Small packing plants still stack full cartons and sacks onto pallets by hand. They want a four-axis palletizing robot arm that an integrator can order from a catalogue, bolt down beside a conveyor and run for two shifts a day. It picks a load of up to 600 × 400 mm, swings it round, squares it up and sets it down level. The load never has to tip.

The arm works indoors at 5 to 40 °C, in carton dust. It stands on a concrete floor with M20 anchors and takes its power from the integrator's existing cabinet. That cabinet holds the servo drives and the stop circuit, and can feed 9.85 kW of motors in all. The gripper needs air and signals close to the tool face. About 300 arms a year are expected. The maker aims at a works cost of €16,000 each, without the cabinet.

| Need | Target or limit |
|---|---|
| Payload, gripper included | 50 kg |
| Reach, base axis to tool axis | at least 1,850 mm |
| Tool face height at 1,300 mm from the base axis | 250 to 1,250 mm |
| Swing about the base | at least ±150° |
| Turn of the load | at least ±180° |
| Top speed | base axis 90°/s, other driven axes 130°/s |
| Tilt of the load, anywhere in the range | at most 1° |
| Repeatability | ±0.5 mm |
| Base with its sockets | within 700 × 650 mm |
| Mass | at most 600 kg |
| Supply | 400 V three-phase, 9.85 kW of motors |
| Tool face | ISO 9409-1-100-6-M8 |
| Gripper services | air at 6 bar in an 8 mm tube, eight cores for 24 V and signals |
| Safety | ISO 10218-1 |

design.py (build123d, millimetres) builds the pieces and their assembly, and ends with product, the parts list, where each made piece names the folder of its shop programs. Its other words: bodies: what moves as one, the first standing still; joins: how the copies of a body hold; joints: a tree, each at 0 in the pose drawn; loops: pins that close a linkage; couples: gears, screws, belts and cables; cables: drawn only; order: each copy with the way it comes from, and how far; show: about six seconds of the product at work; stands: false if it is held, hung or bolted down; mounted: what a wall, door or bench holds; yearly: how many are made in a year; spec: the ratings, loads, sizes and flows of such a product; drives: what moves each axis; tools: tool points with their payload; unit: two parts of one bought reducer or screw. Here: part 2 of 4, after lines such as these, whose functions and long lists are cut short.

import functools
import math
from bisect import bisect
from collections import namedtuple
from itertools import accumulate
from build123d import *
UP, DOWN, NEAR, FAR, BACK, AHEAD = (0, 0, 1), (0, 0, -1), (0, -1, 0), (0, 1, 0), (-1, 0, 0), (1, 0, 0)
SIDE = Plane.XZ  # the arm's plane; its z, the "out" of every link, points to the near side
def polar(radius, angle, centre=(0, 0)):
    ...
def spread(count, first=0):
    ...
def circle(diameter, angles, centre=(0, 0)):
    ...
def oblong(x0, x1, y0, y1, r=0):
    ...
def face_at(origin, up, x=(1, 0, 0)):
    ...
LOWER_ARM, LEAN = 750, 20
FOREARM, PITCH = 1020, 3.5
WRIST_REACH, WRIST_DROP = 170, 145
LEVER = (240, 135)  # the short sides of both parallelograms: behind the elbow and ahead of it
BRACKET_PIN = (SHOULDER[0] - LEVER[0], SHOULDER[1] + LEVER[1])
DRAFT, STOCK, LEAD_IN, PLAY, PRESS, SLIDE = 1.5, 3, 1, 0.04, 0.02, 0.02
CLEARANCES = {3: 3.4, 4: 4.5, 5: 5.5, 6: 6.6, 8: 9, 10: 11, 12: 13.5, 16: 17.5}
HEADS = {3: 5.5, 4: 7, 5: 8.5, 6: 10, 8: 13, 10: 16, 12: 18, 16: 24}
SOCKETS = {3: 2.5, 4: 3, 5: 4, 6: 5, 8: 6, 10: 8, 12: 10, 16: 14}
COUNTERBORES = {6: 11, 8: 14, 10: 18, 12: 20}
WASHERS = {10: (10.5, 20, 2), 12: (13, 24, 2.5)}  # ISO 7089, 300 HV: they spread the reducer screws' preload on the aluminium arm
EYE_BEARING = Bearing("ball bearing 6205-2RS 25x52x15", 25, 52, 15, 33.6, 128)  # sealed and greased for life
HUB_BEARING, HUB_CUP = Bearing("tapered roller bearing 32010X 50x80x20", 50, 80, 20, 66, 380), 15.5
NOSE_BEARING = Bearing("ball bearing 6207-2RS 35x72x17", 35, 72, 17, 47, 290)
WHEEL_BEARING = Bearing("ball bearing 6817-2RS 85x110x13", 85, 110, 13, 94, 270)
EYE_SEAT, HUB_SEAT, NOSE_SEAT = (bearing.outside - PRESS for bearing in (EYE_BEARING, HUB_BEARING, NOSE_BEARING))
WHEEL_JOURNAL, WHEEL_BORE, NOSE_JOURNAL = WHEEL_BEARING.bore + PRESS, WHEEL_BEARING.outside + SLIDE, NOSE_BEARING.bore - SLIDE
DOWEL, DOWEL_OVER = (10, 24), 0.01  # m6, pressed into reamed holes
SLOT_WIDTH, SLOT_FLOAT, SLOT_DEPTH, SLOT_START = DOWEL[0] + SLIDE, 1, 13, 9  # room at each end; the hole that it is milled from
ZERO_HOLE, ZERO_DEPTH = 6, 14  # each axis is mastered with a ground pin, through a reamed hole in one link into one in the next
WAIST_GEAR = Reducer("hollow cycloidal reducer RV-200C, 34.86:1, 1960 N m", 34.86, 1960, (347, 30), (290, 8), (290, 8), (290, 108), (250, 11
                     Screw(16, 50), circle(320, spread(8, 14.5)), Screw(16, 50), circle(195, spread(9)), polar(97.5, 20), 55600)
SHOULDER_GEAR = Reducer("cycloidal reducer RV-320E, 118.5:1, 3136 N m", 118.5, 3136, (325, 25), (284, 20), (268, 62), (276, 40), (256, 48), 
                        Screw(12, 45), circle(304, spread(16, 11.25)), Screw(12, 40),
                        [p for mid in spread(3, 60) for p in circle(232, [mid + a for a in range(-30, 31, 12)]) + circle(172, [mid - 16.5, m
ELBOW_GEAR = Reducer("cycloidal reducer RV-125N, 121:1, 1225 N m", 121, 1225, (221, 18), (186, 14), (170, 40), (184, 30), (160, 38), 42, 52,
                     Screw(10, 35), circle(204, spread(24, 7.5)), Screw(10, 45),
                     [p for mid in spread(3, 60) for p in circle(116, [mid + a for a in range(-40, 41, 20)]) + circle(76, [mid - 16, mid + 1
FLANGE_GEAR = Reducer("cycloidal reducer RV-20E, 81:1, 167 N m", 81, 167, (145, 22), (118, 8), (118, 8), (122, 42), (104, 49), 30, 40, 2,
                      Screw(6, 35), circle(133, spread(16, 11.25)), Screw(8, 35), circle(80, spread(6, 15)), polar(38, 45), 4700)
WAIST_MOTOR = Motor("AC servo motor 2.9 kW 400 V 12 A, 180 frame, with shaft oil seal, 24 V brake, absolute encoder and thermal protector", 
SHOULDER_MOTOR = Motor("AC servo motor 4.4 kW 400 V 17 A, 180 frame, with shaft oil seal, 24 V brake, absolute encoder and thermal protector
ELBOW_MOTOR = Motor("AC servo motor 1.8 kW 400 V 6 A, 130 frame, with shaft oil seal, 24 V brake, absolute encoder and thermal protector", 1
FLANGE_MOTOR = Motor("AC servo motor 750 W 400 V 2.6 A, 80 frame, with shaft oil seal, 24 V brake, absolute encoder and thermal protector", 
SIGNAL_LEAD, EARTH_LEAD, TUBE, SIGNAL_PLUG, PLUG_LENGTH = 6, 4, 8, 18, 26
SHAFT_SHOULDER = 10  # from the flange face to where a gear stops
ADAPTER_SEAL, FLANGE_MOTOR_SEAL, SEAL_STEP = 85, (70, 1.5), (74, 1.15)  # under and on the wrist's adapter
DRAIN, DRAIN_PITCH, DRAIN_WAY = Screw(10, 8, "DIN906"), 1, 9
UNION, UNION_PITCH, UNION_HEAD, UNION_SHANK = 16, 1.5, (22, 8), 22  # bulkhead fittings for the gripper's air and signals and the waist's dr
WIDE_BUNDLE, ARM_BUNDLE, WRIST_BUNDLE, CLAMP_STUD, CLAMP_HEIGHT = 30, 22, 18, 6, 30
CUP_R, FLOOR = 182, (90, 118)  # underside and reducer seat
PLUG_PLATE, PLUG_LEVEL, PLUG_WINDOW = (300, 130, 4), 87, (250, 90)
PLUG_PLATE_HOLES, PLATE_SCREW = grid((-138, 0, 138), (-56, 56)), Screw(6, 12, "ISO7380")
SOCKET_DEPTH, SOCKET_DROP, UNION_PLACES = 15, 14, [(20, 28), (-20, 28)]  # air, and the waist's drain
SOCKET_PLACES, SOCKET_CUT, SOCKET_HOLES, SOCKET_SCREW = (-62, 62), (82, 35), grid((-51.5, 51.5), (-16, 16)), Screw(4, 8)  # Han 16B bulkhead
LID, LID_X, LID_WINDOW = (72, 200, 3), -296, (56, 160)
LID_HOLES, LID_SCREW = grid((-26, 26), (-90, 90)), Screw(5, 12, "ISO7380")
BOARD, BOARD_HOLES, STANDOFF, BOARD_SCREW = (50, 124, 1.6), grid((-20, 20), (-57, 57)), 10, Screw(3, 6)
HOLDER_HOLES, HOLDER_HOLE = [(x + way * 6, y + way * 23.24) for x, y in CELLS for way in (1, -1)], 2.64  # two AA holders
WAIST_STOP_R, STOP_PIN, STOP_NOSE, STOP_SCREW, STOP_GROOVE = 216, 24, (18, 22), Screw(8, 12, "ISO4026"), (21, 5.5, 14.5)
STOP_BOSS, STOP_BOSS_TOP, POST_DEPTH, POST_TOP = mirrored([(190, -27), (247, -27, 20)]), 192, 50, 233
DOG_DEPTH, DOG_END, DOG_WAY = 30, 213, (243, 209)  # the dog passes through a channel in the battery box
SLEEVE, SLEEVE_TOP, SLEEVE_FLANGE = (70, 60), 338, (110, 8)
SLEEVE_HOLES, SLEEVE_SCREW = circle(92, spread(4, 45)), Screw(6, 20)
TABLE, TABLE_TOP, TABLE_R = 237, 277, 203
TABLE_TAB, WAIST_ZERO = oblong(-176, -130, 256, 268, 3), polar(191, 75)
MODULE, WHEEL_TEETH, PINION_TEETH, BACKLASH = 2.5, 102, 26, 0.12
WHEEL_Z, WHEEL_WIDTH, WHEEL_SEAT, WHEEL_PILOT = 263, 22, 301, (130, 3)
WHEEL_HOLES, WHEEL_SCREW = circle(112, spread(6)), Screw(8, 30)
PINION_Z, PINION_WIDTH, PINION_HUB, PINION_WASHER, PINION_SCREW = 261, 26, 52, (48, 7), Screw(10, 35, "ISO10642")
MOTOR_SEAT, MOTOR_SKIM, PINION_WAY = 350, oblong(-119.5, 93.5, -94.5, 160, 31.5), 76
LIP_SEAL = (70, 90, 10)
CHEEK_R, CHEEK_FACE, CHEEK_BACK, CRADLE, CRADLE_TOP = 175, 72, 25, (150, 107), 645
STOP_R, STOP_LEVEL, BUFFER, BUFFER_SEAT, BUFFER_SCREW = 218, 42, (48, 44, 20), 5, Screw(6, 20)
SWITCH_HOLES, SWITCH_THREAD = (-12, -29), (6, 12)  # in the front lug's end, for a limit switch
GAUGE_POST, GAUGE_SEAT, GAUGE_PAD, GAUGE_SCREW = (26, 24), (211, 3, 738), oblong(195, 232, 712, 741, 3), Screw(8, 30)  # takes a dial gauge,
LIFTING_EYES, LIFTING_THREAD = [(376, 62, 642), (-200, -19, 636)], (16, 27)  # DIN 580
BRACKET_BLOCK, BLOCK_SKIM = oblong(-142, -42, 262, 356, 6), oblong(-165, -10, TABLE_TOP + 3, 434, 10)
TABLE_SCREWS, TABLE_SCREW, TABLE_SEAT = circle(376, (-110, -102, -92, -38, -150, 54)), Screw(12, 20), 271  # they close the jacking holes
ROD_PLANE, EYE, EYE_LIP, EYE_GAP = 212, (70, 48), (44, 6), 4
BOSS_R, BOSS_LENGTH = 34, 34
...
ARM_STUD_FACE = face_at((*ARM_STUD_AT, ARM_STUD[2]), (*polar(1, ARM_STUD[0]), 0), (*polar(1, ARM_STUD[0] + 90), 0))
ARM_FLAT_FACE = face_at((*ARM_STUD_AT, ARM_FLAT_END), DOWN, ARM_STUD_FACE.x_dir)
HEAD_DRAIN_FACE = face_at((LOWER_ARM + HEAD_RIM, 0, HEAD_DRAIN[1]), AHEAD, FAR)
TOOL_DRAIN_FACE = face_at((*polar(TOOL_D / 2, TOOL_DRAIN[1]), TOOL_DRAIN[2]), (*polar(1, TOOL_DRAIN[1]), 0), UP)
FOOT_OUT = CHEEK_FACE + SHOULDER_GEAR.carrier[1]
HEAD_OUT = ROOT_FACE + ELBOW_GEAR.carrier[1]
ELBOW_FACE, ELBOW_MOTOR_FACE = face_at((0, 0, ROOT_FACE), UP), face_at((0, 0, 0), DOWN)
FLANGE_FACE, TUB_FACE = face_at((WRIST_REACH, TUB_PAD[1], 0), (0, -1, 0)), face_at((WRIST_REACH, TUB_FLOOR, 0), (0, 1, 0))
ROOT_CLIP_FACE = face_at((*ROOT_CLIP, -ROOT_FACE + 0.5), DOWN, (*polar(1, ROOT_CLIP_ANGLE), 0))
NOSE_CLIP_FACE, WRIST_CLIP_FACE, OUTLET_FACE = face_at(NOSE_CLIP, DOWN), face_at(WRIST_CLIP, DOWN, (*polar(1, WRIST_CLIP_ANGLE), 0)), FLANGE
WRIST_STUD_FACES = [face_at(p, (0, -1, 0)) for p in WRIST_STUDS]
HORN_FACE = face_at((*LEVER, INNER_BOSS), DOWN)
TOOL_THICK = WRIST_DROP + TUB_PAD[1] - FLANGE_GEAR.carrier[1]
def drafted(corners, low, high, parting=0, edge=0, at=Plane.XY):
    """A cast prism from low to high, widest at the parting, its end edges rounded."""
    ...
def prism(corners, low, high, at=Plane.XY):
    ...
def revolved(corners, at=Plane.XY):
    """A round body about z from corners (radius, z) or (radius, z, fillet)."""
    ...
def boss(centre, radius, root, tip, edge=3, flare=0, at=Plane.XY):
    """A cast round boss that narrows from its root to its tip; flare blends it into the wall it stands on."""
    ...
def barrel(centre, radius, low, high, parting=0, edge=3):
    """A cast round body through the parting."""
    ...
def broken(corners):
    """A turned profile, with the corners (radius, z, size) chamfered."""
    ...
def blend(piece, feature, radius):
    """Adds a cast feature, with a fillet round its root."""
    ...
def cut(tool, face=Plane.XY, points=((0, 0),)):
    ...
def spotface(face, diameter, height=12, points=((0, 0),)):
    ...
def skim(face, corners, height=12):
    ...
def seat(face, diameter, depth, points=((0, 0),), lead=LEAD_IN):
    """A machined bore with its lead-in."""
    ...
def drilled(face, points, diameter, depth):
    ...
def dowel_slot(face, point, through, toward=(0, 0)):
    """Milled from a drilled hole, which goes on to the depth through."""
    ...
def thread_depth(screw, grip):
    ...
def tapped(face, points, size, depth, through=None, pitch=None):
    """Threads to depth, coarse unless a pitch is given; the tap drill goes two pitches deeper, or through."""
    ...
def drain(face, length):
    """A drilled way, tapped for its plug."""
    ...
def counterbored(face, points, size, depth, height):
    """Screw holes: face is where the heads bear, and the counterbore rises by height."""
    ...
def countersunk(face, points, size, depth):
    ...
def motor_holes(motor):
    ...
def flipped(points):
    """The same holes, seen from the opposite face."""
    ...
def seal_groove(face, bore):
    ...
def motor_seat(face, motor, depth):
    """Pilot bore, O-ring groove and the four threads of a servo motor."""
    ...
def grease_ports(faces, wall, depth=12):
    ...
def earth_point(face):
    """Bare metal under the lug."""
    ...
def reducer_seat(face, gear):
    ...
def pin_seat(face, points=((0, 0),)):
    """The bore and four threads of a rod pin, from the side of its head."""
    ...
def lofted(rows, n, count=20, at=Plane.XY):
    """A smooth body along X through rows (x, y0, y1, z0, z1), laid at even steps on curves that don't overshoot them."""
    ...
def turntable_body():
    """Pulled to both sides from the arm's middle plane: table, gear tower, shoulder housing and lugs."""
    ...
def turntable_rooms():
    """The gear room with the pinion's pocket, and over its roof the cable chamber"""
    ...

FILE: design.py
def make_turntable():
    with BuildPart() as table:
        add(turntable_body())
        cut(turntable_rooms())
        spotface(WAIST_FACE, 600)
        reducer_seat(WAIST_FACE, WAIST_GEAR)
        seat(face_at((0, 0, WHEEL_SEAT - 3), DOWN), WHEEL_BORE, WHEEL_BEARING.width + 3)
        drilled(SEAL_FACE.offset(2), [(0, 0)], WHEEL_BEARING.race + 6, 2)
        seat(SEAL_FACE, LIP_SEAL[1], LIP_SEAL[2])
        drilled(SEAL_FACE, [(0, 0)], SLEEVE[0] + 6, SLEEVE_TOP + 2 - SEAL_FACE.origin.Z)
        spotface(Plane.XY.offset(TABLE_SEAT), 22, points=TABLE_SCREWS)
        drilled(Plane.XY.offset(TABLE_SEAT), TABLE_SCREWS, TABLE_SCREW.size, TABLE_SEAT - TABLE)
        skim(WAIST_MOTOR_FACE, MOTOR_SKIM, 12)
        motor_seat(WAIST_MOTOR_FACE, WAIST_MOTOR, 6)
        drilled(WAIST_MOTOR_FACE, [(0, 0)], PINION_WAY, 20)
        spotface(SHOULDER_FACE, 2 * CHEEK_R)
        reducer_seat(SHOULDER_FACE, SHOULDER_GEAR)
        spotface(SHOULDER_MOTOR_FACE, 256)
        motor_seat(SHOULDER_MOTOR_FACE, SHOULDER_MOTOR, 32)
        grease_ports(SHOULDER_PORTS, 33)
        for port in WAIST_PORTS:
            spotface(port, 14, 4)
        grease_ports(WAIST_PORTS, 18, 15)
        earth_point(BOND_FACES[0])
        skim(BLOCK_FACE, BLOCK_SKIM)
        tapped(BLOCK_FACE, BRACKET_HOLES, BRACKET_SCREW.size, thread_depth(BRACKET_SCREW, BRACKET_SEAT - INNER_BOSS))
        drilled(BLOCK_FACE, BRACKET_DOWELS, DOWEL[0], DOWEL[1] / 2 + 3)
        for face in BUFFER_FACES:
            tapped(face, [(0, 0)], BUFFER_SCREW.size, thread_depth(BUFFER_SCREW, BUFFER_SEAT))
        for face in SWITCH_FACES:
            tapped(face, [(0, 0)], *SWITCH_THREAD)
        drilled(DOG_FACE, [(0, 0)], STOP_PIN, DOG_DEPTH)
        drilled(SET_FACES[1].offset(SET_WALL), [(0, 0)], STOP_SCREW.size, SET_WALL)
        drilled(Plane.XY.offset(TABLE_TOP), [WAIST_ZERO], ZERO_HOLE, TABLE_TOP - TABLE)
        drilled(EAR_FACE, [(0, 0)], ZERO_HOLE, 26)
        for eye in LIFTING_EYES:
            spotface(face_at(eye, UP), 42)
            tapped(face_at(eye, UP), [(0, 0)], LIFTING_THREAD[0], LIFTING_THREAD[1] + 4)
        spotface(face_at(GAUGE_SEAT, UP), 28)
        tapped(face_at(GAUGE_SEAT, UP), [(0, 0)], GAUGE_SCREW.size, thread_depth(GAUGE_SCREW, GAUGE_POST[1] - GAUGE_SCREW.size))
        spotface(CRADLE_CLIP_FACE, 16)
        for clip in (DRUM_CLIP_FACE, CRADLE_CLIP_FACE):
            tapped(clip, [(0, 0)], CLAMP_STUD, 13)
    return table.part


@functools.cache
def bracket_body():
    """Flat-backed: x and y are the robot's x and z."""
    back = INNER_BOSS - STOCK
    x, y = GLAND_AT
    with BuildPart() as body:
        add(drafted(BRACKET, back, BRACKET_FACE - 2, edge=3))
        add(drafted(BRACKET_WING, back, INNER_BOSS + 12, edge=3))
        cut(drafted(BRACKET_WINDOW, back - 1, BRACKET_FACE, BRACKET_FACE))
        add(drafted(oblong(x - 77, x + 77, y - 77, y + 77, 6), BRACKET_FACE - 5, BRACKET_FACE + STOCK))
        add(boss(BRACKET_PIN, BOSS_R + 5, back, INNER_BOSS + BOSS_LENGTH + STOCK))
        cut(drafted(BRACKET_WAY, back - 1, BRACKET_FACE + 5, BRACKET_FACE + 5))
    return body.part


def make_bracket():
    front, back = face_at((*GLAND_AT, BRACKET_FACE), UP), face_at((0, 0, INNER_BOSS), DOWN)
    first, second = flipped(BRACKET_DOWELS)
    with BuildPart() as bracket:
        add(bracket_body())
        skim(Plane.XY.offset(INNER_BOSS - 12), oblong(-230, 30, 260, 760))
        skim(front, oblong(-85, 85, -85, 85))
        spotface(face_at((*BRACKET_PIN, INNER_BOSS + BOSS_LENGTH), UP), 84)
        pin_seat(face_at((*BRACKET_PIN, INNER_BOSS), DOWN))
        counterbored(Plane.XY.offset(BRACKET_SEAT), BRACKET_HOLES, BRACKET_SCREW.size, 20, 14)
        drilled(back, [first], DOWEL[0], BRACKET_FACE - INNER_BOSS)
        dowel_slot(back, second, BRACKET_FACE - INNER_BOSS, first)
        tapped(front, GLAND_HOLES, GLAND_SCREW.size, thread_depth(GLAND_SCREW, GLAND_PLATE[2]))
        spotface(face_at(BRACKET_STUD, UP), 12)
        tapped(face_at(BRACKET_STUD, UP), [(0, 0)], STUD_SCREW.size, thread_depth(STUD_SCREW, 0))
    return bracket.part


@functools.cache
def lower_arm_body():
    """Pulled along z: foot, hub, box beam, stop spur and head."""
    low, high = ARM_FACES
    head = (LOWER_ARM, 0)
    with BuildPart() as body:
        add(barrel((0, 0), FOOT_R, FOOT_FACES[0], ARM_PARTING + 4, ARM_PARTING))
        add(boss((0, 0), FOOT_RIM[0], ARM_PARTING + 2, FOOT_FACES[1], 7))
        cut(revolved([(0, FOOT_FLOOR), (FOOT_RIM[1], FOOT_FLOOR, 10), (FOOT_RIM[1] + 5, FOOT_FACES[1] + 5), (0, FOOT_FACES[1] + 5)]))
        blend(body, drafted(BEAM, low, high, ARM_PARTING, 15), 5)
        add(drafted(oblong(20, 135, -ARM_NECK, ARM_NECK), FOOT_FLOOR - 4, high - 0.5, edge=8))
        add(boss((0, 0), ARM_HUB + 1, FOOT_FLOOR - 0.1, ARM_HUB_TOP, 4, 6))
        blend(body, barrel(head, HEAD_R, *HEAD_FACES, ARM_PARTING, 5), 8)
        blend(body, [drafted(pad, low + 4, 150, ARM_PARTING, 3) for pad in ARM_PADS], 3)
        add(barrel(head, HEAD_RIM, HEAD_FACES[0], ARM_PARTING + 4, ARM_PARTING, 2))
        add(drafted(GATE_PAD, ARM_PARTING - 23, ARM_PARTING, ARM_PARTING))
        add(drafted(SPUR, SPUR_END, ARM_PARTING + 12, ARM_PARTING, 3))
        add([drafted(lug, HEAD_FACES[0] + 1, HEAD_LUG_TOP, ARM_PARTING, 2) for lug in HEAD_LUGS])
        add(drafted(HEAD_PAD, HEAD_FACES[0] + 1, ARM_PARTING + 3, ARM_PARTING, 2))
        add(drafted(ARM_LIP, ARM_PARTING, high - 8, edge=3))
        cut(revolved([(0, 70), (FOOT_SKIRT[0] + 1.2, 70), (FOOT_SKIRT[0], FOOT_SKIRT[1], 3), (0, FOOT_SKIRT[1])]))
        cut(revolved([(0, 70), (HEAD_SKIRT[0] + 0.9, 70), (HEAD_SKIRT[0], HEAD_SKIRT[1], 3), (0, HEAD_SKIRT[1])]), points=[head])
        cut(revolved([(0, HEAD_FLOOR + STOCK), (HEAD_WAY - 1, HEAD_FLOOR + STOCK, 3), (HEAD_WAY + 2, 240), (0, 240)]), points=[head])
    return body.part


@functools.cache
def lower_arm_rooms():
    """The beam's hollow, its way through the neck to the open hub, and two cable windows."""
    low, high = ARM_FACES
    with BuildPart() as rooms:
        add(drafted(BEAM_ROOM, low + ARM_WALL, high - ARM_WALL, ARM_PARTING, 6))
        cut(Solid.make_cylinder(FOOT_SKIRT[0] + ARM_WALL, HUB_FLOOR))
        cut(prism(SPUR_ROOT, 0, ARM_PARTING))
        cut(revolved([(0, 0), (HEAD_SKIRT[0] + ARM_WALL, 0), (HEAD_SKIRT[0] + ARM_WALL, HEAD_SKIRT[1] + ARM_WALL), (HEAD_R + 1, HEAD_FLOOR), (HEAD_R + 1, 300), (0, 300)]), points=[(LOWER_ARM, 0)])
        add(drafted(oblong(20, 150, -NECK_WAY, NECK_WAY - 2), FOOT_FLOOR + 2, high - ARM_WALL - 1, edge=6))
        add(drafted(oblong(20, HUB_NOTCH[0], -HUB_NOTCH[1], HUB_NOTCH[1], 5), high - 2 * ARM_WALL, ARM_HUB_TOP + 10))
        add(revolved([(0, HUB_FLOOR), (HUB_WAY - 2, HUB_FLOOR, 6), (HUB_WAY + 0.5, ARM_HUB_TOP + 10), (0, ARM_HUB_TOP + 10)]))
        add([Solid.make_cylinder(ARM_WINDOW / 2, 30).moved(Pos(*p, low - 10)) for p in ARM_WINDOWS])
    return rooms.part


def make_lower_arm():
    foot, head = SHOULDER_GEAR, ELBOW_GEAR
    floor = face_at((LOWER_ARM, 0, HEAD_FLOOR), UP)
    with BuildPart() as arm:
        add(lower_arm_body())
        cut(lower_arm_rooms())
        seat(face_at((0, 0, FOOT_SKIRT[1]), DOWN), foot.carrier[0], FOOT_OUT - FOOT_SKIRT[1])
        spotface(Plane.XY.offset(FOOT_SEAT), WASHERS[foot.out_screw.size][1] + 2, 26, foot.out_holes)
        drilled(Plane.XY.offset(FOOT_SEAT), foot.out_holes, CLEARANCES[foot.out_screw.size], 30)
        drilled(Plane.XY.offset(HUB_FLOOR), [(0, 0)], DRAIN.size, HUB_FLOOR - FOOT_OUT)
        dowel_slot(face_at((0, 0, FOOT_OUT), DOWN), *flipped([foot.dowel]), FOOT_FLOOR + 1 - FOOT_OUT)
        seat(face_at((LOWER_ARM, 0, HEAD_SKIRT[1]), DOWN), head.carrier[0], HEAD_OUT - HEAD_SKIRT[1])
        spotface(floor, PEDESTAL[0])
        drilled(floor, head.out_holes, CLEARANCES[head.out_screw.size], 30)
        dowel_slot(face_at((LOWER_ARM, 0, HEAD_OUT), DOWN), *flipped([head.dowel]), HEAD_FLOOR - HEAD_OUT)
        drilled(floor, PEDESTAL_HOLES, PEDESTAL_SCREW.size, HEAD_FLOOR - HEAD_SKIRT[1])
        drilled(face_at((LOWER_ARM + HEAD_DRAIN[0], 0, HEAD_OUT), DOWN), [(0, 0)], DRAIN_WAY, HEAD_DRAIN[1] - HEAD_OUT + 5)
        drain(HEAD_DRAIN_FACE, HEAD_RIM - HEAD_DRAIN[0])
        drilled(SPUR_FACE, [(0, 0)], ZERO_HOLE, ZERO_DEPTH)
        drilled(Plane.XY.offset(HEAD_FLOOR), [HEAD_ZERO], ZERO_HOLE, HEAD_FLOOR - HEAD_FACES[0])
        for face in ARM_BACK:
            drilled(face, ENTRY_HOLES, ENTRY_SCREW.size, ARM_WALL)
        skim(ARM_FLAT_FACE, ARM_FLAT, ARM_FLAT_END - ARM_FACES[0])
        tapped(ARM_STUD_FACE, [(0, 0)], ARM_SCREW.size, thread_depth(ARM_SCREW, 0))
    return arm.part


@functools.cache
def forearm_body():
    """Pulled along z: root drum, arched beam and nose."""
    with BuildPart() as body:
        add(lofted([(x, y0, y1, -w, w) for x, y0, y1, w in FOREARM_ROWS], FOREARM_FULL, 28))
        cut(drafted(FOREARM_PANEL, PANEL_FLOOR, 60, 60, 4))
        cut(drafted(FOREARM_PANEL, -60, -PANEL_FLOOR, -60, 4))
        add(barrel((0, 0), ROOT_R, -ROOT_FACE, ROOT_FACE - 12, edge=5))
        add(boss((0, 0), ROOT_RING, ROOT_FACE - 20, ROOT_FACE + STOCK, 1.5))
        add(drafted(ROOT_PAD, 30, ROOT_PAD_TOP, edge=3))
        add(drafted(EAR_WEB, 8 - ROOT_FACE, ROOT_FACE - 20, edge=3))
        add(barrel(BAR_AT, EAR_R, -ROOT_FACE - STOCK, ROOT_FACE + STOCK))
        add(boss(NOSE_CLIP[:2], 12, NOSE_CLIP[2] + 11, NOSE_CLIP[2] - STOCK, 1.5))
        blend(body, barrel(ROOT_CLIP, 12, -ROOT_FACE - STOCK, 4, edge=1.5), 5)
        add(barrel((FOREARM, 0), NOSE_R, -NOSE_FACE - STOCK, NOSE_FACE + STOCK))
        add([drafted(pad, -16, 16, edge=2) for pad in FOREARM_PADS])
        radius, floor = ROOT_POCKET
        cut(revolved([(0, -80), (MOTOR_POCKET + 2, -80), (MOTOR_POCKET, -STOCK, 5), (52, -STOCK), (51, 0), (52, floor), (radius - 1.4, floor, 3), (radius, 80), (0, 80)]))
    return body.part


@functools.cache
def forearm_rooms():
    """The beam's hollow with its window and two cable ways, and the way through the nose."""
    x0, x1, width = FOREARM_WINDOW
    with BuildPart() as rooms:
        add(lofted([(x, y0, y1, -w, w) for x, y0, y1, w in FOREARM_ROOM], FOREARM_FULL - 1))
        add(prism(oblong(x0, x1, -width / 2, width / 2, 15), -10, 60, SIDE))
        add([Solid.make_cylinder(FOREARM_WAY / 2, 50).moved(Pos(*p, -60)) for p in FOREARM_WAYS])
        add(Solid.make_cylinder(NOSE_WAY / 2, 160).moved(Pos(FOREARM, 0, -80)))
    return rooms.part


def make_forearm():
    with BuildPart() as arm:
        add(forearm_body())
        cut(forearm_rooms())
        spotface(ELBOW_FACE, 2 * ROOT_RING + 4)
        reducer_seat(ELBOW_FACE, ELBOW_GEAR)
        spotface(ELBOW_MOTOR_FACE, 180)
        motor_seat(ELBOW_MOTOR_FACE, ELBOW_MOTOR, 30)
        grease_ports(ELBOW_PORTS, 28)
        earth_point(BOND_FACES[1])
        spotface(ROOT_CLIP_FACE, 28)
        tapped(ROOT_CLIP_FACE, [(0, 0)], CLAMP_STUD, 13)
        spotface(NOSE_CLIP_FACE, 28)
        drilled(NOSE_CLIP_FACE, [(0, 0)], CLAMP_STUD, 15)
        drilled(Plane.XY.offset(ROOT_PAD_TOP), [ELBOW_ZERO], ZERO_HOLE, ZERO_DEPTH)
        for way in (1, -1):
            spotface(face_at((*BAR_AT, way * ROOT_FACE), (0, 0, way)), 2 * EAR_R + 2)
        seat(ELBOW_FACE, BAR + PLAY, ROOT_FACE - BAR_FOOT, [BAR_AT])
        drilled(Plane.XY.offset(BAR_FOOT), [BAR_AT], CLEARANCES[BAR_SCREW.size], ROOT_FACE + BAR_FOOT)
        for way in (1, -1):
            nose = face_at((FOREARM, 0, way * NOSE_FACE), (0, 0, way))
            spotface(nose, 2 * NOSE_R + 4)
            seat(nose, NOSE_SEAT, NOSE_BEARING.width + 2)
    return arm.part


@functools.cache
def triangle_body():
    """Parted at its back, which is flat but for the stop rib; z = 0 is the machined back of its three bosses."""
    ends = [(-LEVER[0], LEVER[1]), LEVER]
    with BuildPart() as body:
        add(drafted(TRIANGLE, STOCK, TRIANGLE_TOP, edge=3))
        add(barrel((0, 0), HUB_R, -STOCK, HUB_LENGTH + STOCK, STOCK, 5))
        add([barrel(p, BOSS_R, -STOCK, BOSS_LENGTH + STOCK, STOCK) for p in ends])
        add(drafted(STOP_RIB, -STOP_RIB_DEPTH, STOCK, STOCK, 2))
        cut(revolved([(0, -10), (33.4, -10), (33, STOCK), (35, 55), (0, 55)]))
    return body.part


def make_triangle():
    ends = [(-LEVER[0], LEVER[1]), LEVER]
    front, back = Plane.XY.offset(HUB_LENGTH), face_at((0, 0, 0), DOWN)
    with BuildPart() as triangle:
        add(triangle_body())
        spotface(back, 2 * HUB_R + 4)
        spotface(back, 2 * BOSS_R + 4, points=flipped(ends))
        spotface(front, 2 * HUB_R + 4)
        seat(back, HUB_SEAT, HUB_SEATS[0])
        seat(front, HUB_SEAT, HUB_SEATS[1])
        drilled(front, [(0, 0)], HUB_LIP[0], HUB_LENGTH)
        tapped(front, HUB_HOLES, HUB_SCREW.size, thread_depth(HUB_SCREW, HUB_CAP[1]))
        spotface(Plane.XY.offset(BOSS_LENGTH), 2 * BOSS_R + 4, points=ends)
        pin_seat(Plane.XY.offset(BOSS_LENGTH), ends)
    return triangle.part

@functools.cache
def wrist_body():
    """Pulled along z: tub, fork, strut and post. Cores form the tub's inside, the fork's gap and the back of strut and post."""
    inner, wall, outer = FORK
    tub = face_at((WRIST_REACH, 0, 0), (0, 1, 0))
    with BuildPart() as bowl:
        add(revolved([(0, TUB_PAD[1] - 8), (TUB_PAD[0], TUB_PAD[1] - 8), (TUB_PAD[0] + 4, TUB_BOTTOM - 2), (TUB_R, TUB_BOTTOM + 1, 5), (TUB_R, -1, 3), (0, -1)], tub))
        add(drafted(oblong(0, 320, TUB_PAD[1] - 5, 20), -130, 130), mode=Mode.INTERSECT)
    with BuildPart() as body:
        add(bowl.part)
        for way in (1, -1):
            add(drafted(CHEEK, *sorted((way * wall, way * (outer - 1.5))), edge=5))
            add(drafted(oblong(75, 160, -56, -4), *sorted((way * 40, way * (wall + 4)))))
            add(barrel((0, 0), FORK_BOSS, *sorted((way * inner, way * (FORK_FACE + STOCK))), way * wall))
        pad = ADAPTER / 2 + 4
        cut(revolved([(0, TUB_FLOOR + STOCK), (pad, TUB_FLOOR + STOCK), (pad + 8, TUB_FLOOR - 6, 4), (TUB_ROOM, TUB_FLOOR - 6, 8), (TUB_ROOM, 10), (0, 10)], tub))
        add(lofted(STRUT, 4, 14))
        with BuildPart(mode=Mode.PRIVATE) as post:
            add(lofted([(y, -x1, -x0, z0, z1) for y, x0, x1, z0, z1 in POST], 2.6, 14, Plane((0, 0, 0), (0, 1, 0), UP)))
            cut(Solid.make_cylinder(pad + 14, 300).moved(Pos(0, 0, -100)), tub)
        add(post.part)
        add(boss(LEVER, BOSS_R + 2, INNER_BOSS - STOCK, INNER_BOSS + BOSS_LENGTH + STOCK))
        cut(Solid.make_cylinder(ADAPTER_SPIGOT[0] / 2 - STOCK, 80).moved(Pos(0, 0, -90)), tub)
    return body.part


def make_wrist_housing():
    with BuildPart() as wrist:
        add(wrist_body())
        spotface(FLANGE_FACE, 2 * TUB_PAD[0] + 10)
        reducer_seat(FLANGE_FACE, FLANGE_GEAR)
        spotface(TUB_FACE, ADAPTER + 16)
        seat(TUB_FACE, ADAPTER_SPIGOT[0], 30)
        seal_groove(TUB_FACE, ADAPTER_SEAL)
        tapped(TUB_FACE, ADAPTER_HOLES, ADAPTER_SCREW.size, 13)
        earth_point(BOND_FACES[2])
        spotface(WRIST_CLIP_FACE, 16)
        tapped(WRIST_CLIP_FACE, [(0, 0)], CLAMP_STUD, 13)
        spotface(OUTLET_FACE, 28, points=OUTLETS)
        drilled(OUTLET_FACE, OUTLETS, UNION, 26)
        spotface(OUTLET_FACE, 12, points=[FLANGE_ZERO])
        drilled(OUTLET_FACE, [FLANGE_ZERO], ZERO_HOLE, ZERO_DEPTH - 4)
        for face in WRIST_STUD_FACES:
            spotface(face, 12)
            tapped(face, [(0, 0)], WRIST_SCREW.size, thread_depth(WRIST_SCREW, 0))
        for way in (1, -1):
            cheek = face_at((0, 0, way * FORK_FACE), (0, 0, way))
            spotface(cheek, 2 * FORK_BOSS + 4)
            seat(cheek, TRUNNION_SHANK, FORK_FACE - FORK[0])
            tapped(cheek, TRUNNION_HOLES, TRUNNION_SCREW.size, thread_depth(TRUNNION_SCREW, TRUNNION_HEAD[1]))
        spotface(face_at((*LEVER, INNER_BOSS + BOSS_LENGTH), UP), 2 * BOSS_R + 8)
        spotface(HORN_FACE, PIN_HEAD[0] + 6, 60)
        pin_seat(HORN_FACE)
    return wrist.part


# ================================================================ turned pieces: (radius, z) or (radius, z, chamfer), round the section
def shaft(diameter):
    return (diameter - PLAY) / 2


PIN_LENGTH = BOSS_LENGTH + EYE_GAP + EYE_LIP[1]
PIN_END = PIN_LENGTH + 2 * EYE_BEARING.width - 0.5
EYE_DEPTH = EYE[1] - EYE_LIP[1] - 2 * EYE_BEARING.width
JOURNAL = OUTER_BOSS + HUB_START - HUB_SEAL - HEAD_FLOOR
JOURNAL_END = JOURNAL + HUB_SEAL + HUB_STACK - HUB_SHIM[2]
HUB_DEPTH = HUB_LENGTH - HUB_START - HUB_STACK
POST_FOOT, DOG_TOP, BAR_LENGTH = STOP_BOSS_TOP - POST_DEPTH, TABLE + DOG_DEPTH, BAR_TOP - BAR_FOOT
CUP_HEIGHT = PEDESTAL_TOP - HEAD_FLOOR
TRUNNION_LENGTH = FORK_FACE - NOSE_FACE + 2
ADAPTER_HEIGHT = ADAPTER_TOP - TUB_FLOOR
SLEEVE_LENGTH, SLEEVE_GROOVE = SLEEVE_TOP - FLOOR[0], (65, 12, 16)
PINION_LENGTH = MOTOR_SEAT - SHAFT_SHOULDER - PINION_Z
WHEEL_HUB = WHEEL_SEAT - WHEEL_Z

PIN_PROFILE = broken([(0, -PIN_HEAD[1]), (PIN_HEAD[0] / 2, -PIN_HEAD[1], 1), (PIN_HEAD[0] / 2, 0, 0.5), (shaft(PIN_SHANK), 0), (shaft(PIN_SHANK), PIN_LENGTH, 0.5),
                      (EYE_BEARING.bore / 2, PIN_LENGTH), (EYE_BEARING.bore / 2, PIN_END, 1), (0, PIN_END)])
EYE_PROFILE = broken([(EYE_LIP[0] / 2, 0, 0.5), (EYE[0] / 2, 0, 1.5), (EYE[0] / 2, EYE[1], 0.5), (EYE_SEAT / 2, EYE[1], 1), (EYE_SEAT / 2, EYE_LIP[1]), (EYE_LIP[0] / 2, EYE_LIP[1])])
EYE_CAP_PROFILE = broken([(0, EYE_CAP), (0, 0), (EYE_LIP[0] / 2, 0), (EYE_LIP[0] / 2, -EYE_DEPTH), (EYE_BEARING.outside / 2 - 0.1, -EYE_DEPTH, 0.5), (EYE_BEARING.outside / 2 - 0.1, 0), (EYE[0] / 2, 0), (EYE[0] / 2, EYE_CAP, 0.5)])
PEDESTAL_PROFILE = broken([(0, CUP_HEIGHT - PEDESTAL_LID), (PEDESTAL[1] / 2, CUP_HEIGHT - PEDESTAL_LID), (PEDESTAL[1] / 2, PEDESTAL_RELIEF[1]), (PEDESTAL_RELIEF[0] / 2, PEDESTAL_RELIEF[1]),
                           (PEDESTAL_RELIEF[0] / 2, 0, 0.5), (shaft(PEDESTAL[0]) - 0.02, 0, 0.5), (shaft(PEDESTAL[0]) - 0.02, CUP_HEIGHT, 1),
                           (HUB_WASHER[0] / 2, CUP_HEIGHT), (HUB_WASHER[0] / 2, JOURNAL, 0.5), (HUB_BEARING.bore / 2, JOURNAL), (HUB_BEARING.bore / 2, JOURNAL_END, 1), (0, JOURNAL_END)])
HUB_CAP_PROFILE = broken([(0, HUB_CROWN[1]), (0, HUB_CROWN[1] - 4), (HUB_LIP[0] / 2 - 3, HUB_CROWN[1] - 4), (HUB_LIP[0] / 2 - 3, -HUB_DEPTH), (HUB_BEARING.outside / 2 - 0.1, -HUB_DEPTH, 0.5), (HUB_BEARING.outside / 2 - 0.1, 0),
                          (HUB_CAP[0] / 2, 0), (HUB_CAP[0] / 2, HUB_CAP[1], 1), (HUB_CROWN[0] / 2, HUB_CAP[1]), (HUB_CROWN[0] / 2, HUB_CROWN[1], 1.5)])
TRUNNION_PROFILE = broken([(0, TRUNNION_HEAD[1]), (0, -TRUNNION_LENGTH - NOSE_BEARING.width), (NOSE_JOURNAL / 2, -TRUNNION_LENGTH - NOSE_BEARING.width, 1), (NOSE_JOURNAL / 2, SHIM[2] - TRUNNION_LENGTH),
                           (shaft(TRUNNION_SHANK), SHIM[2] - TRUNNION_LENGTH, 0.5), (shaft(TRUNNION_SHANK), 0), (TRUNNION_HEAD[0] / 2, 0, 0.5), (TRUNNION_HEAD[0] / 2, TRUNNION_HEAD[1], 1)])
ADAPTER_PROFILE = broken([(30, -ADAPTER_SPIGOT[1], 0.5), (shaft(ADAPTER_SPIGOT[0]), -ADAPTER_SPIGOT[1], 1), (shaft(ADAPTER_SPIGOT[0]), 0), (ADAPTER / 2, 0, 0.5), (ADAPTER / 2, ADAPTER_HEIGHT, 1),
                          (SEAL_STEP[0] / 2, ADAPTER_HEIGHT, 0.2), (SEAL_STEP[0] / 2, ADAPTER_HEIGHT - SEAL_STEP[1]), (FLANGE_MOTOR.pilot[0] / 2, ADAPTER_HEIGHT - SEAL_STEP[1], 0.3),
                          (FLANGE_MOTOR.pilot[0] / 2, ADAPTER_HEIGHT - 5), (30, ADAPTER_HEIGHT - 5)])
TOOL_PROFILE = broken([(0, 0), (FLANGE_GEAR.carrier[0] / 2, 0), (FLANGE_GEAR.carrier[0] / 2, -TOOL_LAP, 0.5), (TOOL_D / 2, -TOOL_LAP, 0.5), (TOOL_D / 2, TOOL_THICK, 1),
                       (TOOL_RECESS[0] / 2, TOOL_THICK, 0.5), (TOOL_RECESS[0] / 2, TOOL_THICK - TOOL_RECESS[1]), (0, TOOL_THICK - TOOL_RECESS[1])])
SLEEVE_PROFILE = broken([(SLEEVE[1] / 2, -SLEEVE_FLANGE[1], 2), (SLEEVE_FLANGE[0] / 2, -SLEEVE_FLANGE[1], 1), (SLEEVE_FLANGE[0] / 2, 0, 0.5), (shaft(SLEEVE[0]), 0),
                         (shaft(SLEEVE[0]), SLEEVE_LENGTH, 1.5), (SLEEVE[1] / 2, SLEEVE_LENGTH, 1.5)])
PINION_PROFILE = broken([(WAIST_MOTOR.shaft[0] / 2, 0, 0.5), (MODULE * (PINION_TEETH + 2) / 2, 0), (MODULE * (PINION_TEETH + 2) / 2, PINION_WIDTH), (PINION_HUB / 2, PINION_WIDTH),
                         (PINION_HUB / 2, PINION_LENGTH, 1), (WAIST_MOTOR.shaft[0] / 2, PINION_LENGTH, 1)])
WHEEL_PROFILE = broken([(SLEEVE[0] / 2 + 2, WHEEL_PILOT[1]), (WHEEL_PILOT[0] / 2, WHEEL_PILOT[1]), (WHEEL_PILOT[0] / 2, 0, 0.5), (MODULE * (WHEEL_TEETH + 2) / 2, 0), (MODULE * (WHEEL_TEETH + 2) / 2, WHEEL_WIDTH),
                        (WHEEL_BEARING.race / 2 - 1, WHEEL_WIDTH), (WHEEL_BEARING.race / 2 - 1, WHEEL_HUB), (WHEEL_JOURNAL / 2, WHEEL_HUB), (WHEEL_JOURNAL / 2, WHEEL_HUB + WHEEL_BEARING.width, 1),
                        (SLEEVE[0] / 2 + 2, WHEEL_HUB + WHEEL_BEARING.width, 0.5)])
BAR_PROFILE = broken([(0, 0), (BAR / 2, 0, 1), (BAR / 2, BAR_STEP - BAR_FOOT, 0.5), (LUG_BUSH[0] / 2, BAR_STEP - BAR_FOOT),
                      (LUG_BUSH[0] / 2, BAR_LENGTH - BAR_TIP[1], 1), (BAR_TIP[0] / 2, BAR_LENGTH - BAR_TIP[1]), (BAR_TIP[0] / 2, BAR_LENGTH, 1), (0, BAR_LENGTH)])


def stop_profile(length):
    """The waist's post or dog, from the end in the casting to the nose."""
    neck = length - STOP_NOSE[1]
    return broken([(0, 0), (shaft(STOP_PIN), 0, 1), (shaft(STOP_PIN), neck - 3), (STOP_NOSE[0] / 2, neck), (STOP_NOSE[0] / 2, length, 1), (0, length)])


def washer_profile(size, screw):
    """A thick end washer for a countersunk screw."""
    hole, head = CLEARANCES[screw.size] / 2, 1.12 * screw.size
    return broken([(hole, 0), (size[0] / 2, 0, 0.5), (size[0] / 2, size[1], 0.5), (head, size[1]), (hole, size[1] - head + hole)])


def collar_profile(size, screw, sunk=0):
    hole, head = CLEARANCES[screw.size] / 2, COUNTERBORES[screw.size] / 2
    top = [(head, size[1]), (head, size[1] - sunk), (hole, size[1] - sunk)] if sunk else [(hole, size[1])]
    return broken([(hole, 0), (size[0] / 2, 0, 0.5), (size[0] / 2, size[1], 1)] + top)


def turn(profile):
    """Revolves a profile into the piece being built."""
    add(revolved(profile))


def make_rod_pin():
    with BuildPart() as pin:
        turn(PIN_PROFILE)
        drilled(Plane.XY, PIN_HOLES, CLEARANCES[PIN_SCREW.size], PIN_HEAD[1])
        tapped(Plane.XY.offset(PIN_END), [(0, 0)], EYE_WASHER_SCREW.size, thread_depth(EYE_WASHER_SCREW, EYE_WASHER[1]))
    return pin.part


def make_rod_eye():
    with BuildPart() as eye:
        turn(EYE_PROFILE)
        tapped(Plane.XY.offset(EYE[1]), EYE_HOLES, EYE_CAP_SCREW.size, thread_depth(EYE_CAP_SCREW, EYE_CAP))
    return eye.part


def make_eye_cap():
    with BuildPart() as cap:
        turn(EYE_CAP_PROFILE)
        countersunk(Plane.XY.offset(EYE_CAP), EYE_HOLES, EYE_CAP_SCREW.size, EYE_CAP)
    return cap.part


def make_end_washer(size, screw):
    with BuildPart() as washer:
        turn(washer_profile(size, screw))
    return washer.part


def make_eye_washer():
    return make_end_washer(EYE_WASHER, EYE_WASHER_SCREW)


def make_hub_washer():
    return make_end_washer(HUB_WASHER, HUB_WASHER_SCREW)


def make_pinion_washer():
    return make_end_washer(PINION_WASHER, PINION_SCREW)


def make_stop_pin(length):
    floor, start, end = STOP_GROOVE
    with BuildPart() as pin:
        turn(stop_profile(length))
        cut(revolved(oblong(floor / 2, STOP_PIN, start, end)))
    return pin.part


def make_stop_dog():
    return make_stop_pin(DOG_TOP - DOG_END)


def make_stop_post():
    return make_stop_pin(POST_TOP - POST_FOOT)


def make_stop_bar():
    with BuildPart() as bar:
        turn(BAR_PROFILE)
        tapped(face_at((0, 0, 0), DOWN), [(0, 0)], BAR_SCREW.size, thread_depth(BAR_SCREW, ROOT_FACE + BAR_FOOT))
    return bar.part


def make_gauge_post():
    with BuildPart() as post:
        turn(collar_profile(GAUGE_POST, GAUGE_SCREW, GAUGE_SCREW.size))
    return post.part


def make_pedestal():
    with BuildPart() as pedestal:
        turn(PEDESTAL_PROFILE)
        counterbored(Plane.XY.offset(CUP_HEIGHT - 16), PEDESTAL_HOLES, PEDESTAL_SCREW.size, CUP_HEIGHT, 16)
        tapped(Plane.XY.offset(JOURNAL_END), [(0, 0)], HUB_WASHER_SCREW.size, thread_depth(HUB_WASHER_SCREW, HUB_WASHER[1]))
    return pedestal.part


def make_hub_cap():
    with BuildPart() as cap:
        turn(HUB_CAP_PROFILE)
        drilled(Plane.XY.offset(HUB_CAP[1]), HUB_HOLES, CLEARANCES[HUB_SCREW.size], HUB_CAP[1])
        drilled(Plane.XY.offset(HUB_CROWN[1]), [(0, 0)], HUB_PLUG.size, HUB_CROWN[1])
    return cap.part


def make_trunnion():
    with BuildPart() as trunnion:
        turn(TRUNNION_PROFILE)
        drilled(Plane.XY.offset(TRUNNION_HEAD[1]), TRUNNION_HOLES, CLEARANCES[TRUNNION_SCREW.size], TRUNNION_HEAD[1])
        drilled(Plane.XY.offset(TRUNNION_HEAD[1]), JACKING_HOLES, TRUNNION_SCREW.size, TRUNNION_HEAD[1])
    return trunnion.part


def make_motor_adapter():
    top = Plane.XY.offset(ADAPTER_HEIGHT)
    with BuildPart() as adapter:
        turn(ADAPTER_PROFILE)
        counterbored(top.offset(-7), ADAPTER_HOLES, ADAPTER_SCREW.size, ADAPTER_HEIGHT, 7)
        tapped(top, motor_holes(FLANGE_MOTOR), FLANGE_MOTOR.screw.size, thread_depth(FLANGE_MOTOR.screw, FLANGE_MOTOR.flange))
        for port in FLANGE_PORTS:
            spotface(port, 14, 8)
        grease_ports(FLANGE_PORTS, 36)
    return adapter.part


def make_tool_flange():
    """Tool face to ISO 9409-1-100-6-M8."""
    face = Plane.XY.offset(TOOL_THICK)
    with BuildPart() as flange:
        turn(TOOL_PROFILE)
        counterbored(face.offset(-10), FLANGE_GEAR.out_holes, FLANGE_GEAR.out_screw.size, TOOL_THICK - 10, 10)
        tapped(face, TOOL_HOLES, 8, 14)
        drilled(face, [TOOL_DOWEL[0]], TOOL_DOWEL[1], 10)
        dowel_slot(face_at((0, 0, 0), DOWN), *flipped([FLANGE_GEAR.dowel]), SLOT_DEPTH)
        drilled(face_at((*polar(*TOOL_DRAIN[:2]), 0), DOWN), [(0, 0)], DRAIN_WAY, TOOL_DRAIN[2] + 5)
        drain(TOOL_DRAIN_FACE, TOOL_D / 2 - TOOL_DRAIN[0])
    return flange.part


def make_cable_sleeve():
    floor, start, end = SLEEVE_GROOVE
    with BuildPart() as sleeve:
        turn(SLEEVE_PROFILE)
        cut(revolved(oblong(floor / 2, SLEEVE[0], start, end)))
        drilled(Plane.XY, SLEEVE_HOLES, CLEARANCES[SLEEVE_SCREW.size], SLEEVE_FLANGE[1])
    return sleeve.part


def tooth_gaps(teeth, width):
    """Cuts involute teeth of 20 degrees, one of them centred on +x."""
    pitch = MODULE * teeth / 2
    base, root, tip = pitch * math.cos(math.radians(20)), pitch - 1.25 * MODULE, pitch + MODULE + 0.3
    involute = lambda r: math.sqrt(max(r * r / base / base - 1, 0)) - math.acos(min(base / r, 1))
    half_gap = lambda r: math.degrees((math.pi * MODULE / 2 + BACKLASH) / 2 / pitch - involute(pitch) + involute(r))
    radii = [root + (tip - root) * k / 6 for k in range(7)]
    flanks = [[Vector(*polar(r, way * half_gap(r))) for r in radii] for way in (1, -1)]
    gap = Face(Wire([*(Edge.make_spline(f) for f in flanks), *(Edge.make_line(flanks[0][k], flanks[1][k]) for k in (0, -1))]))
    add([Rot(0, 0, a) * Solid.extrude(gap, (0, 0, width)) for a in spread(teeth, 180 / teeth)], mode=Mode.SUBTRACT)


def key_top(motor):
    return motor.shaft[0] / 2 + (3 if motor.key > 6 else 2.5)


def keyway(motor, start, end):
    """To DIN 6885."""
    cut(prism(oblong(0, key_top(motor) + 0.3, -motor.key / 2, motor.key / 2), start, end))


def make_waist_pinion():
    with BuildPart() as pinion:
        turn(PINION_PROFILE)
        tooth_gaps(PINION_TEETH, PINION_WIDTH)
        keyway(WAIST_MOTOR, 0, PINION_LENGTH)
    return pinion.part


def make_centre_wheel():
    with BuildPart() as wheel:
        turn(WHEEL_PROFILE)
        tooth_gaps(WHEEL_TEETH, WHEEL_WIDTH)
        drilled(Plane.XY.offset(WHEEL_WIDTH), WHEEL_HOLES, CLEARANCES[WHEEL_SCREW.size], WHEEL_WIDTH)
    return wheel.part


# ================================================================ tubes and sheet
ROD_STRAIGHT = (LOWER_ARM / 2 - ROD_RADIUS * math.sin(math.radians(ROD_BEND / 2))) / math.cos(math.radians(ROD_BEND / 2))
ROD_CENTRE = polar(ROD_RADIUS, ROD_BEND / 2 - 90, polar(ROD_STRAIGHT, ROD_BEND / 2))
ROD_HOLES = [(x, ROD_CENTRE[1] + math.sqrt(ROD_RADIUS ** 2 - (x - ROD_CENTRE[0]) ** 2)) for x in ROD_STUDS]


def make_rod_tube():
    """Bowed to clear the lower arm; both ends are coped to the eyes."""
    start, knee = polar(TUBE_START, ROD_BEND / 2), polar(ROD_STRAIGHT, ROD_BEND / 2)
    heading = polar(1, ROD_BEND / 2)
    with BuildPart() as tube:
        with BuildLine() as path:
            Line(start, knee)
            RadiusArc(knee, (LOWER_ARM - knee[0], knee[1]), ROD_RADIUS)
            Line((LOWER_ARM - knee[0], knee[1]), (LOWER_ARM - start[0], start[1]))
        with BuildSketch(Plane((*start, 0), z_dir=(*heading, 0))):
            Circle(ROD_TUBE[0] / 2)
            Circle(ROD_TUBE[0] / 2 - ROD_TUBE[1], mode=Mode.SUBTRACT)
        sweep(path=path.wire())
        drilled(Plane.XY.offset(30), [(0, 0), (LOWER_ARM, 0)], EYE[0], 60)
        drilled(Plane.XY.offset(ROD_TUBE[0] / 2), ROD_HOLES, STUD_SCREW.size, ROD_TUBE[0] / 2)
    return tube.part


def make_link_tube():
    high, wide, wall, corner = LINK_TUBE
    with BuildPart() as tube:
        with BuildSketch(Plane.YZ.offset(TUBE_START)):
            RectangleRounded(high, wide, corner)
            RectangleRounded(high - 2 * wall, wide - 2 * wall, corner - wall, mode=Mode.SUBTRACT)
        extrude(amount=FOREARM - 2 * TUBE_START)
        drilled(Plane.XY.offset(wide), [(0, 0), (FOREARM, 0)], EYE[0], 2 * wide)
        drilled(Plane.XY.offset(wide / 2), [(x, 0) for x in LINK_STUDS], STUD_SCREW.size, wall)
    return tube.part


SOCKET_CENTRES = [(x, -SOCKET_DROP) for x in SOCKET_PLACES]
SOCKET_THREADS = [(x + u, y + v) for x, y in SOCKET_CENTRES for u, v in SOCKET_HOLES]
STANDOFF_HOLE, SHEET_CORNER = 4.2, 6


def blank(size):
    with BuildSketch() as plan:
        RectangleRounded(size[0], size[1], SHEET_CORNER)
    add(Solid.extrude(plan.face(), (0, 0, size[2])))
    return Plane.XY.offset(size[2])


def make_plug_plate():
    with BuildPart() as plate:
        top = blank(PLUG_PLATE)
        drilled(top, PLUG_PLATE_HOLES, CLEARANCES[PLATE_SCREW.size], PLUG_PLATE[2])
        cut(prism(oblong(-SOCKET_CUT[0] / 2, SOCKET_CUT[0] / 2, -SOCKET_CUT[1] / 2, SOCKET_CUT[1] / 2, 2), 0, PLUG_PLATE[2]), points=SOCKET_CENTRES)
        drilled(top, SOCKET_THREADS, SOCKET_SCREW.size, PLUG_PLATE[2])
        drilled(top, UNION_PLACES, UNION, PLUG_PLATE[2])
    return plate.part


def make_battery_lid():
    with BuildPart() as lid:
        top = blank(LID)
        drilled(top, LID_HOLES, CLEARANCES[LID_SCREW.size], LID[2])
        drilled(top, BOARD_HOLES, STANDOFF_HOLE, LID[2])
    return lid.part


def make_gland_plate():
    with BuildPart() as plate:
        top = blank(GLAND_PLATE)
        drilled(top, GLAND_HOLES, CLEARANCES[GLAND_SCREW.size], GLAND_PLATE[2])
        for centre, diameter in GLAND_CUTS:
            drilled(top, [centre], diameter, GLAND_PLATE[2])
    return plate.part


def make_battery_board():
    with BuildPart() as board:
        Box(*BOARD, align=(Align.CENTER, Align.CENTER, Align.MIN))
        drilled(Plane.XY.offset(BOARD[2]), BOARD_HOLES, 3.2, BOARD[2])
        drilled(Plane.XY.offset(BOARD[2]), HOLDER_HOLES, HOLDER_HOLE, BOARD[2])
    return board.part


# ================================================================ bought pieces
@functools.cache
def make_screw(screw):
    d, length, kind = screw
    r, tip = d / 2, min(0.12 * d, 0.6)
    head = {"ISO4762": [(r, 0), (HEADS[d] / 2, 0), (HEADS[d] / 2, 0.9 * d), (0.44 * HEADS[d], d), (0, d)],
            "ISO7380": [(r, 0), (0.875 * d, 0), (0.875 * d, 0.2 * d, 0.15 * d), (0.4 * d, 0.55 * d), (0, 0.55 * d)],
            "ISO10642": [(r, -0.62 * d), (1.12 * d, 0), (0, 0)]}.get(kind, [(r, 0), (0, 0)])
    across = SOCKETS[d] * (1 if kind == "ISO4762" else 0.7)
    with BuildPart() as part:
        turn([(0, -length), (r - tip, -length), (r, tip - length)] + head)
        cut(prism(circle(across / math.cos(math.pi / 6), spread(6)), head[-1][1] - (0.55 if kind == "ISO4762" else 0.35) * d, head[-1][1]))
    return part.part


def make_nut(size):
    with BuildPart() as nut:
        add(prism(circle(HEADS[size] / math.cos(math.pi / 6), spread(6)), 0, 5.2))
        spotface(Plane.XY, size)
    return nut.part


@functools.cache
def make_ring(bearing, inner):
    """The balls are drawn as a rib of the inner ring"""
    race, width = bearing.race / 2, bearing.width
    with BuildPart() as ring:
        r0, r1 = (bearing.bore / 2, race) if inner else (race + 0.1, bearing.outside / 2)
        turn(broken([(r0, 0, 0.6), (r1, 0), (r1, width), (r0, width, 0.6)] if inner else [(r0, 0), (r1, 0, 0.6), (r1, width, 0.6), (r0, width)]))
        if inner:
            turn(oblong(race - 1, race + 2, 4, width - 4))
        else:
            cut(revolved(oblong(race, race + 2.1, 3.95, width - 3.95)))
    return ring.part


def make_taper_ring(inner):
    """z = 0 is the cone's large face; the cone is drawn with its rollers"""
    r0, r1, race, width = HUB_BEARING.bore / 2, HUB_BEARING.outside / 2, HUB_BEARING.race / 2, HUB_BEARING.width
    start = width - HUB_CUP
    with BuildPart() as ring:
        turn(broken([(r0, 0, 0.6), (race - 1, 0), (race - 1, start), (race + 4, start), (race, width), (r0, width, 0.6)] if inner else
                    [(race + 4.1, start), (r1, start, 0.6), (r1, width, 0.6), (race + 0.1, width)]))
    return ring.part


def make_hub_seal():
    """A dished steel disc, clamped behind the cone, whose rim runs on the cup's face."""
    r0, r1, rim = HUB_BEARING.bore / 2 + 0.05, HUB_BEARING.outside / 2 - 1, HUB_BEARING.width - HUB_CUP - 0.05
    with BuildPart() as seal:
        turn([(r0, -HUB_SEAL), (r1 - 4.8, -HUB_SEAL), (r1, rim - 2), (r1, rim), (r1 - HUB_SEAL, rim), (r1 - HUB_SEAL, rim - 1.8), (r1 - 4.9, 0), (r0, 0)])
    return seal.part


def make_o_ring(bore, cord):
    with BuildPart() as ring:
        Torus((bore + cord) / 2, cord / 2)
    return ring.part


def make_dowel():
    with BuildPart() as dowel:
        r = (DOWEL[0] + DOWEL_OVER) / 2
        turn(broken([(0, 0), (r, 0, 1), (r, DOWEL[1], 1), (0, DOWEL[1])]))
    return dowel.part


def make_lip_seal():
    r0, r1, h = LIP_SEAL[0] / 2, LIP_SEAL[1] / 2 + 0.15, LIP_SEAL[2]
    with BuildPart() as seal:
        turn([(r1, 0), (r1, h), (r0 + 2, h), (r0 - 0.3, 3), (r0 + 1, 1), (r0 + 3, 1), (r0 + 4, h - 2), (r1 - 2, h - 2), (r1 - 2, 0)])
    return seal.part


def pilot_seal(gear):
    """Bore, cord and height of the O-ring on a reducer's pilot."""
    return gear.pilot[0] - 2 * (gear.cord - 0.5), gear.cord, -gear.pilot[1] / 2


def face_seal(gear):
    return gear.seal, gear.cord, gear.carrier[1] + 0.5 - gear.cord / 2


def make_reducer_case(gear):
    (flange, thick), (pilot, lap), (rear, back), (front, ahead) = gear.flange, gear.pilot, gear.rear, gear.front
    bore, (seal, cord, level) = gear.carrier[0] / 2 + 0.05, pilot_seal(gear)
    tail = [(bore, -back), (rear / 2, -back, 1), (rear / 2, -lap)] if back > lap else [(bore, -lap)]
    with BuildPart() as case:
        turn(broken(tail + [(shaft(pilot), -lap, 0.5), (shaft(pilot), 0), (flange / 2, 0, 0.5), (flange / 2, thick, 0.5), (front / 2, thick), (front / 2, ahead, 1), (bore, ahead),
                            (bore, thick), (bore + 4, thick), (bore + 4, 4), (bore, 4)]))
        cut(revolved(oblong(seal / 2, pilot, level - 0.68 * cord, level + 0.68 * cord)))
        drilled(Plane.XY.offset(thick), gear.case_holes, CLEARANCES[gear.case_screw.size], thick)
    return case.part


def make_reducer_carrier(gear):
    r, out, back = shaft(gear.carrier[0]), gear.carrier[1], -gear.rear[1] + 1
    seal, cord, _ = face_seal(gear)
    face = Plane.XY.offset(out)
    with BuildPart() as carrier:
        turn(broken([(gear.bore / 2, back, 1), (r, back), (r, 4.05), (r + 4, 4.05), (r + 4, gear.flange[1] - 0.05), (r, gear.flange[1] - 0.05), (r, out, 0.5), (gear.bore / 2, out)]))
        cut(revolved(oblong(seal / 2, seal / 2 + 1.36 * cord, 0.5 - cord, 0)), face)
        drilled(face, gear.out_holes, gear.out_screw.size, 26)
        drilled(face, [gear.dowel], DOWEL[0], DOWEL[1] / 2)
    return carrier.part


def make_centre_sleeve():
    """The waist reducer's hollow input, which carries the centre wheel; z = 0 is the wheel's seat."""
    bore, r = SLEEVE[0] / 2 + 2, WAIST_GEAR.bore / 2 - 0.05
    drop = WHEEL_Z + WHEEL_PILOT[1] - TABLE - WAIST_GEAR.rear[1] + 1
    with BuildPart() as sleeve:
        turn(broken([(bore, -90), (r, -90, 1), (r, -drop + 0.05), (r + 6, -drop + 0.05), (r + 6, -18), (shaft(WHEEL_PILOT[0]), -18), (shaft(WHEEL_PILOT[0]), 0, 0.5), (bore, 0)]))
        drilled(Plane.XY, WHEEL_HOLES, WHEEL_SCREW.size, 15)
    return sleeve.part


def make_input_gear(motor, gear, sizes):
    sleeve, stem, end, screw = sizes
    bore, length, hole = motor.shaft[0] / 2, motor.shaft[1], CLEARANCES[screw.size] / 2
    with BuildPart() as part:
        turn(broken([(bore, SHAFT_SHOULDER, 0.5), (sleeve / 2, SHAFT_SHOULDER, 0.5), (sleeve / 2, length + 8, 2), (stem / 2, length + 8), (stem / 2, end - 16), (gear.bore / 2 - 0.5, end - 16),
                     (gear.bore / 2 - 0.5, end, 1), (hole, end), (hole, length + 1), (bore, length + 1)]))
        keyway(motor, SHAFT_SHOULDER, length + 1)
    return part.part


def motor_section(motor, side, low, high, fluted=True):
    """A length of the square frame; the flutes let a key reach the four screws."""
    add(prism(oblong(-side / 2, side / 2, -side / 2, side / 2, 5), low, high).intersect(
        revolved(broken([(0, low), (motor.corner / 2, low, 1), (motor.corner / 2, high, 1), (0, high)]))))
    if fluted:
        reach = HEADS[motor.screw.size] / 2 + 1.5
        start = motor.pcd / 2 / math.sqrt(2) - reach
        add([Rot(0, 0, a) * prism(oblong(start, side, start, side, reach), low, min(high, -motor.flange)) for a in spread(4)], mode=Mode.SUBTRACT)


def plug_points(motor):
    """Where the power and the encoder lead leave their plugs."""
    stator, brake, encoder = motor.lengths
    return (motor.frame / 2 + PLUG_LENGTH, 0, -stator + motor.plug / 2 + 2), (motor.cap / 2 + PLUG_LENGTH, 0, -stator - brake - encoder / 2)


def plug(end, diameter):
    """A keyed round connector, mated."""
    r = diameter / 2
    add(revolved(broken([(0, -PLUG_LENGTH - 2), (r, -PLUG_LENGTH - 2), (r, -PLUG_LENGTH + 4), (r - 2, -PLUG_LENGTH + 4), (r - 2, -14), (r, -14, 0.5), (r, -4, 0.5), (r - 3, -4), (r - 3, 0), (0, 0)]), face_at(end, (1, 0, 0), (0, 1, 0))))


def make_stator(motor):
    length, bore = motor.lengths[0], 0.3 * motor.frame
    collar = motor.shaft[0] / 2 + 4.05
    with BuildPart() as stator:
        motor_section(motor, motor.frame, -length, 0)
        turn(broken([(0, 0), (shaft(motor.pilot[0]), 0), (shaft(motor.pilot[0]), motor.pilot[1], 0.5), (0, motor.pilot[1])]))
        plug(plug_points(motor)[0], motor.plug)
        cut(revolved([(0, -length), (collar, -length), (collar, 12 - length), (bore, 12 - length), (bore, -20), (collar, -20), (collar, 10), (0, 10)]))
        drilled(Plane.XY, motor_holes(motor), CLEARANCES[motor.screw.size], motor.flange)
    return stator.part


def make_rotor(motor):
    stator, brake, encoder = motor.lengths
    r, length = motor.shaft[0] / 2, motor.shaft[1]
    core, tail = 0.3 * motor.frame - 0.5, -stator - brake - encoder / 2
    with BuildPart() as rotor:
        turn(broken([(0, tail), (5, tail), (5, -stator - brake + 2), (r + 4, -stator - brake + 2), (r + 4, 12.05 - stator), (core, 12.05 - stator), (core, -20.05), (r + 4, -20.05),
                     (r + 4, SHAFT_SHOULDER), (r - 0.01, SHAFT_SHOULDER), (r - 0.01, length, 1), (0, length)]))
        add(prism(oblong(-motor.key / 2 + 0.01, motor.key / 2 - 0.01, SHAFT_SHOULDER + 2, length - 2, motor.key / 2 - 0.5), r - 2, key_top(motor), Plane.YZ))
        drilled(Plane.XY.offset(length), [(0, 0)], motor.tip, 25 if motor.tip > 6 else 16)
    return rotor.part


def make_brake(motor):
    stator, brake, _ = motor.lengths
    with BuildPart() as part:
        motor_section(motor, motor.frame, -stator - brake, -stator)
        drilled(Plane.XY.offset(-stator), [(0, 0)], motor.shaft[0] + 9, brake)
    return part.part


def make_encoder(motor):
    stator, brake, encoder = motor.lengths
    with BuildPart() as part:
        motor_section(motor, motor.cap, -stator - brake - encoder, -stator - brake)
        plug(plug_points(motor)[1], SIGNAL_PLUG)
        drilled(Plane.XY.offset(-stator - brake), [(0, 0)], 11, encoder / 2 + 1)
    return part.part


def make_lifting_eye():
    size, length = LIFTING_THREAD
    with BuildPart() as eye:
        turn(broken([(0, -length), (size / 2, -length, 1), (size / 2, 0), (17.5, 0), (17.5, 5), (11, 11), (0, 11)]))
        add(Pos(0, 0, 31) * Rot(90, 0, 0) * Solid.make_torus(24.5, 7))
    return eye.part

def make_buffer():
    """The screw clamps the steel plate that it is bonded to; drawn as one solid"""
    length, width, height = BUFFER
    with BuildPart() as buffer:
        add(prism(oblong(-length / 2, length / 2, -width / 2, width / 2, 4), 0, height))
        counterbored(Plane.XY.offset(BUFFER_SEAT), [(0, 0)], BUFFER_SCREW.size, BUFFER_SEAT, height)
    return buffer.part


def hexagon(across, low, high):
    add(prism(circle(across / math.cos(math.pi / 6), spread(6)), low, high))


def make_union():
    """A push-in socket for the tube behind the wall, and a thread like a drain's in front of it."""
    across, head = UNION_HEAD
    with BuildPart() as union:
        turn(broken([(0, -UNION_SHANK), (UNION / 2, -UNION_SHANK, 0.6), (UNION / 2, 0), (0, 0)]))
        hexagon(across, 0, head)
        drilled(Plane.XY.offset(head), [(0, 0)], DRAIN.size, DRAIN.length + 3)
        drilled(Plane.XY.offset(head), [(0, 0)], TUBE, head + UNION_SHANK)
    return union.part


def make_drain_fitting():
    with BuildPart() as fitting:
        turn(broken([(0, -7), (DRAIN.size / 2, -7, 0.6), (DRAIN.size / 2, 0), (6.5, 0), (6.5, 20, 0.5), (0, 20)]))
        hexagon(14, 0, 6)
        drilled(Plane.XY.offset(20), [(0, 0)], TUBE, 16)
        drilled(Plane.XY.offset(20), [(0, 0)], TUBE - 2, 27)
    return fitting.part
